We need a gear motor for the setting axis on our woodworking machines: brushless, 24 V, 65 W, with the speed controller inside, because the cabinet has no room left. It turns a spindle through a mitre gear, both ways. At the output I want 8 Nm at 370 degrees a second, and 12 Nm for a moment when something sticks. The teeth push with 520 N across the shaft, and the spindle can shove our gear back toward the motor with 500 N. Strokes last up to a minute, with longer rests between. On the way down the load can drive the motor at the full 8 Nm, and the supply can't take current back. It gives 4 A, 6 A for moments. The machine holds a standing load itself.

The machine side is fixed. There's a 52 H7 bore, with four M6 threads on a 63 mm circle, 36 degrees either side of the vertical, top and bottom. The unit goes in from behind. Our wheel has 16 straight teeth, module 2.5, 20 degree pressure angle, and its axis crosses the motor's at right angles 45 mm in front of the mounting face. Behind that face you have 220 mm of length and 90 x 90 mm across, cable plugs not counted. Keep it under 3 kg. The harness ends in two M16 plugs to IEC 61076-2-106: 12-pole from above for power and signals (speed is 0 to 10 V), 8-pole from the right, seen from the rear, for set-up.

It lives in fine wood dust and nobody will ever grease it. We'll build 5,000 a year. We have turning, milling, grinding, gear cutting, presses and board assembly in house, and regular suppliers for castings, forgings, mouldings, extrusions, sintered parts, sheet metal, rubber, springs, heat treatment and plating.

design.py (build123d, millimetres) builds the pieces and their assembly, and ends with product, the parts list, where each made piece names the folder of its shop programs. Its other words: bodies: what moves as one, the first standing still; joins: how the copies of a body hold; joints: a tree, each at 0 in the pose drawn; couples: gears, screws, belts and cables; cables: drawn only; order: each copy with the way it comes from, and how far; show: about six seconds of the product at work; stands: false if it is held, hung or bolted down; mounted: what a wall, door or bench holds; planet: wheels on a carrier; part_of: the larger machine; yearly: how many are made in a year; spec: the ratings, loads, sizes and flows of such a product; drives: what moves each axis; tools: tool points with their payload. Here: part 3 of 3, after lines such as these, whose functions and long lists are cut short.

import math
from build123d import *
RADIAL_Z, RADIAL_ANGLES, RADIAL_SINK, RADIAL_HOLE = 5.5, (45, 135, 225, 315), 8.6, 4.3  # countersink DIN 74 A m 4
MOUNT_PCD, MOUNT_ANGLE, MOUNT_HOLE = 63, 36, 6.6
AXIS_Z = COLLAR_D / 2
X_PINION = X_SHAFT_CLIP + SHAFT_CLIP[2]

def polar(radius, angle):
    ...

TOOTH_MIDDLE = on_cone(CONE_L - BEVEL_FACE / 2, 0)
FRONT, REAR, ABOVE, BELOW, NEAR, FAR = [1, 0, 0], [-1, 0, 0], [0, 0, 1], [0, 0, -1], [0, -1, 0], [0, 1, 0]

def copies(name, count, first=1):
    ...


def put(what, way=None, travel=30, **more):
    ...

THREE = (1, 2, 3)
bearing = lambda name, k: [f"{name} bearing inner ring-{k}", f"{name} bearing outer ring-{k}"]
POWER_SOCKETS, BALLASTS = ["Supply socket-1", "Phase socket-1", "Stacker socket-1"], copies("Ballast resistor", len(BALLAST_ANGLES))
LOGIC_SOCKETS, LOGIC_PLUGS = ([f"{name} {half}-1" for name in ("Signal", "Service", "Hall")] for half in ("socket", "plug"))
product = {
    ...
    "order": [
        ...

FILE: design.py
        {"group": "gearbox", "steps": [
            put("Output flange-1"), put(bearing("Output", 2), REAR), put("Bearing spacer-1", REAR), put("Inner spacer-1", REAR), put(bearing("Output", 1), REAR),
            put("Shim-1", REAR), put("Bore circlip-1", REAR),
            put("@shaft", REAR, 60), put("Shaft circlip-1", FRONT), put("Ring gear-1", REAR),
            *[put(f"Radial screw-{k}", [0, *polar(1, angle)], 15) for k, angle in enumerate(RADIAL_ANGLES, 5)],
            *[put(f"@planet {k}", REAR, 40) for k in THREE], put("Stage thrust washer-1", REAR), put("@carrier", REAR, 40), put(copies("First planet", 3), REAR), put("Input thrust washer-1", REAR)]},
        {"group": "collar", "steps": [put("Collar-1"), put("Needle bearing-1", REAR, 35)]},
        {"group": "pinion", "steps": [put("Bevel pinion-1"), put("Dust ring-1", REAR, 40)]},
        put("Housing-1"), put("@plate", FRONT, 70), put("@stator", FRONT, 50), put("Wave spring-1", FRONT, 70), put("@rotor", FRONT, 70),
        put("Gasket-2", FRONT, 40), put("Front flange-1", FRONT, 40), put(copies("Cover screw", 4, 5), FRONT),
        put("Lead seal-1", in_place="poured"), put("Thermal pad-1", REAR, 45), put("@power board", REAR, 45), put(copies("Pillar", 3), REAR, 45), put(copies("Ballast screw", len(BALLASTS)), REAR, 45),
        put("@main connector", path=[[0, 0, -18], [-35, 0, 0]]), put("Ring nut-1", ABOVE, 15),
        put("@service connector", path=[[0, 18, 0], [-35, 0, 0]]), put("Ring nut-2", NEAR, 15),
        put(["Supply plug-1", "Phase plug-1"], REAR, 40), put("@logic board", REAR, 40), put(copies("Board screw", 3, 3), REAR), put(LOGIC_PLUGS, REAR),
        put("Gasket-1", REAR), put("Rear cover-1", REAR), put(copies("Cover screw", 4), REAR),
        put("Input flange-1", FRONT), put(copies("Flange screw", 4), FRONT), put("@gearbox", FRONT),
        *[put(f"Radial screw-{k}", [0, *polar(1, angle)], 15) for k, angle in enumerate(RADIAL_ANGLES, 1)],
        put("Key-1", FAR, 10), put("@collar", FRONT, 35), put(copies("Collar screw", 4), FRONT, 45),
        put("@pinion", FRONT, 35), put("End washer-1", FRONT, 35), put("End screw-1", FRONT, 45),
        put("Rating label-1", ABOVE, 10), put("Serial label-1", NEAR, 10), put("Gearbox label-1", ABOVE, 20),
    ],
    "show": [{"move": {"output": 360}, "seconds": 2.5}, {"move": {"output": 90}, "seconds": 2}, {"move": {"output": 0}, "seconds": 1.5}],
    "stands": False,
    "mounted": ["Collar-1"],
    "part_of": "woodworking machine",
    "tools": [{"on": "Bevel pinion-1", "at": [X_PINION + TOOTH_MIDDLE[1], -TOOTH_MIDDLE[0], AXIS_Z], "payload_kg": 50}],
    "spec": {"grams": 2650, "volts": 24, "watts": 96, "mates": [["Collar-1", f"PCD {MOUNT_PCD}"], ["Main connector shell-1", "M16x0.75"], ["Service connector shell-1", "M16x0.75"]],
             "loads": [{"joint": "output", "newton_metres": 8}, {"on": "Bevel pinion-1", "newtons": 500, "way": REAR}, {"on": "Bevel pinion-1", "newtons": 520, "way": BELOW}]},
}
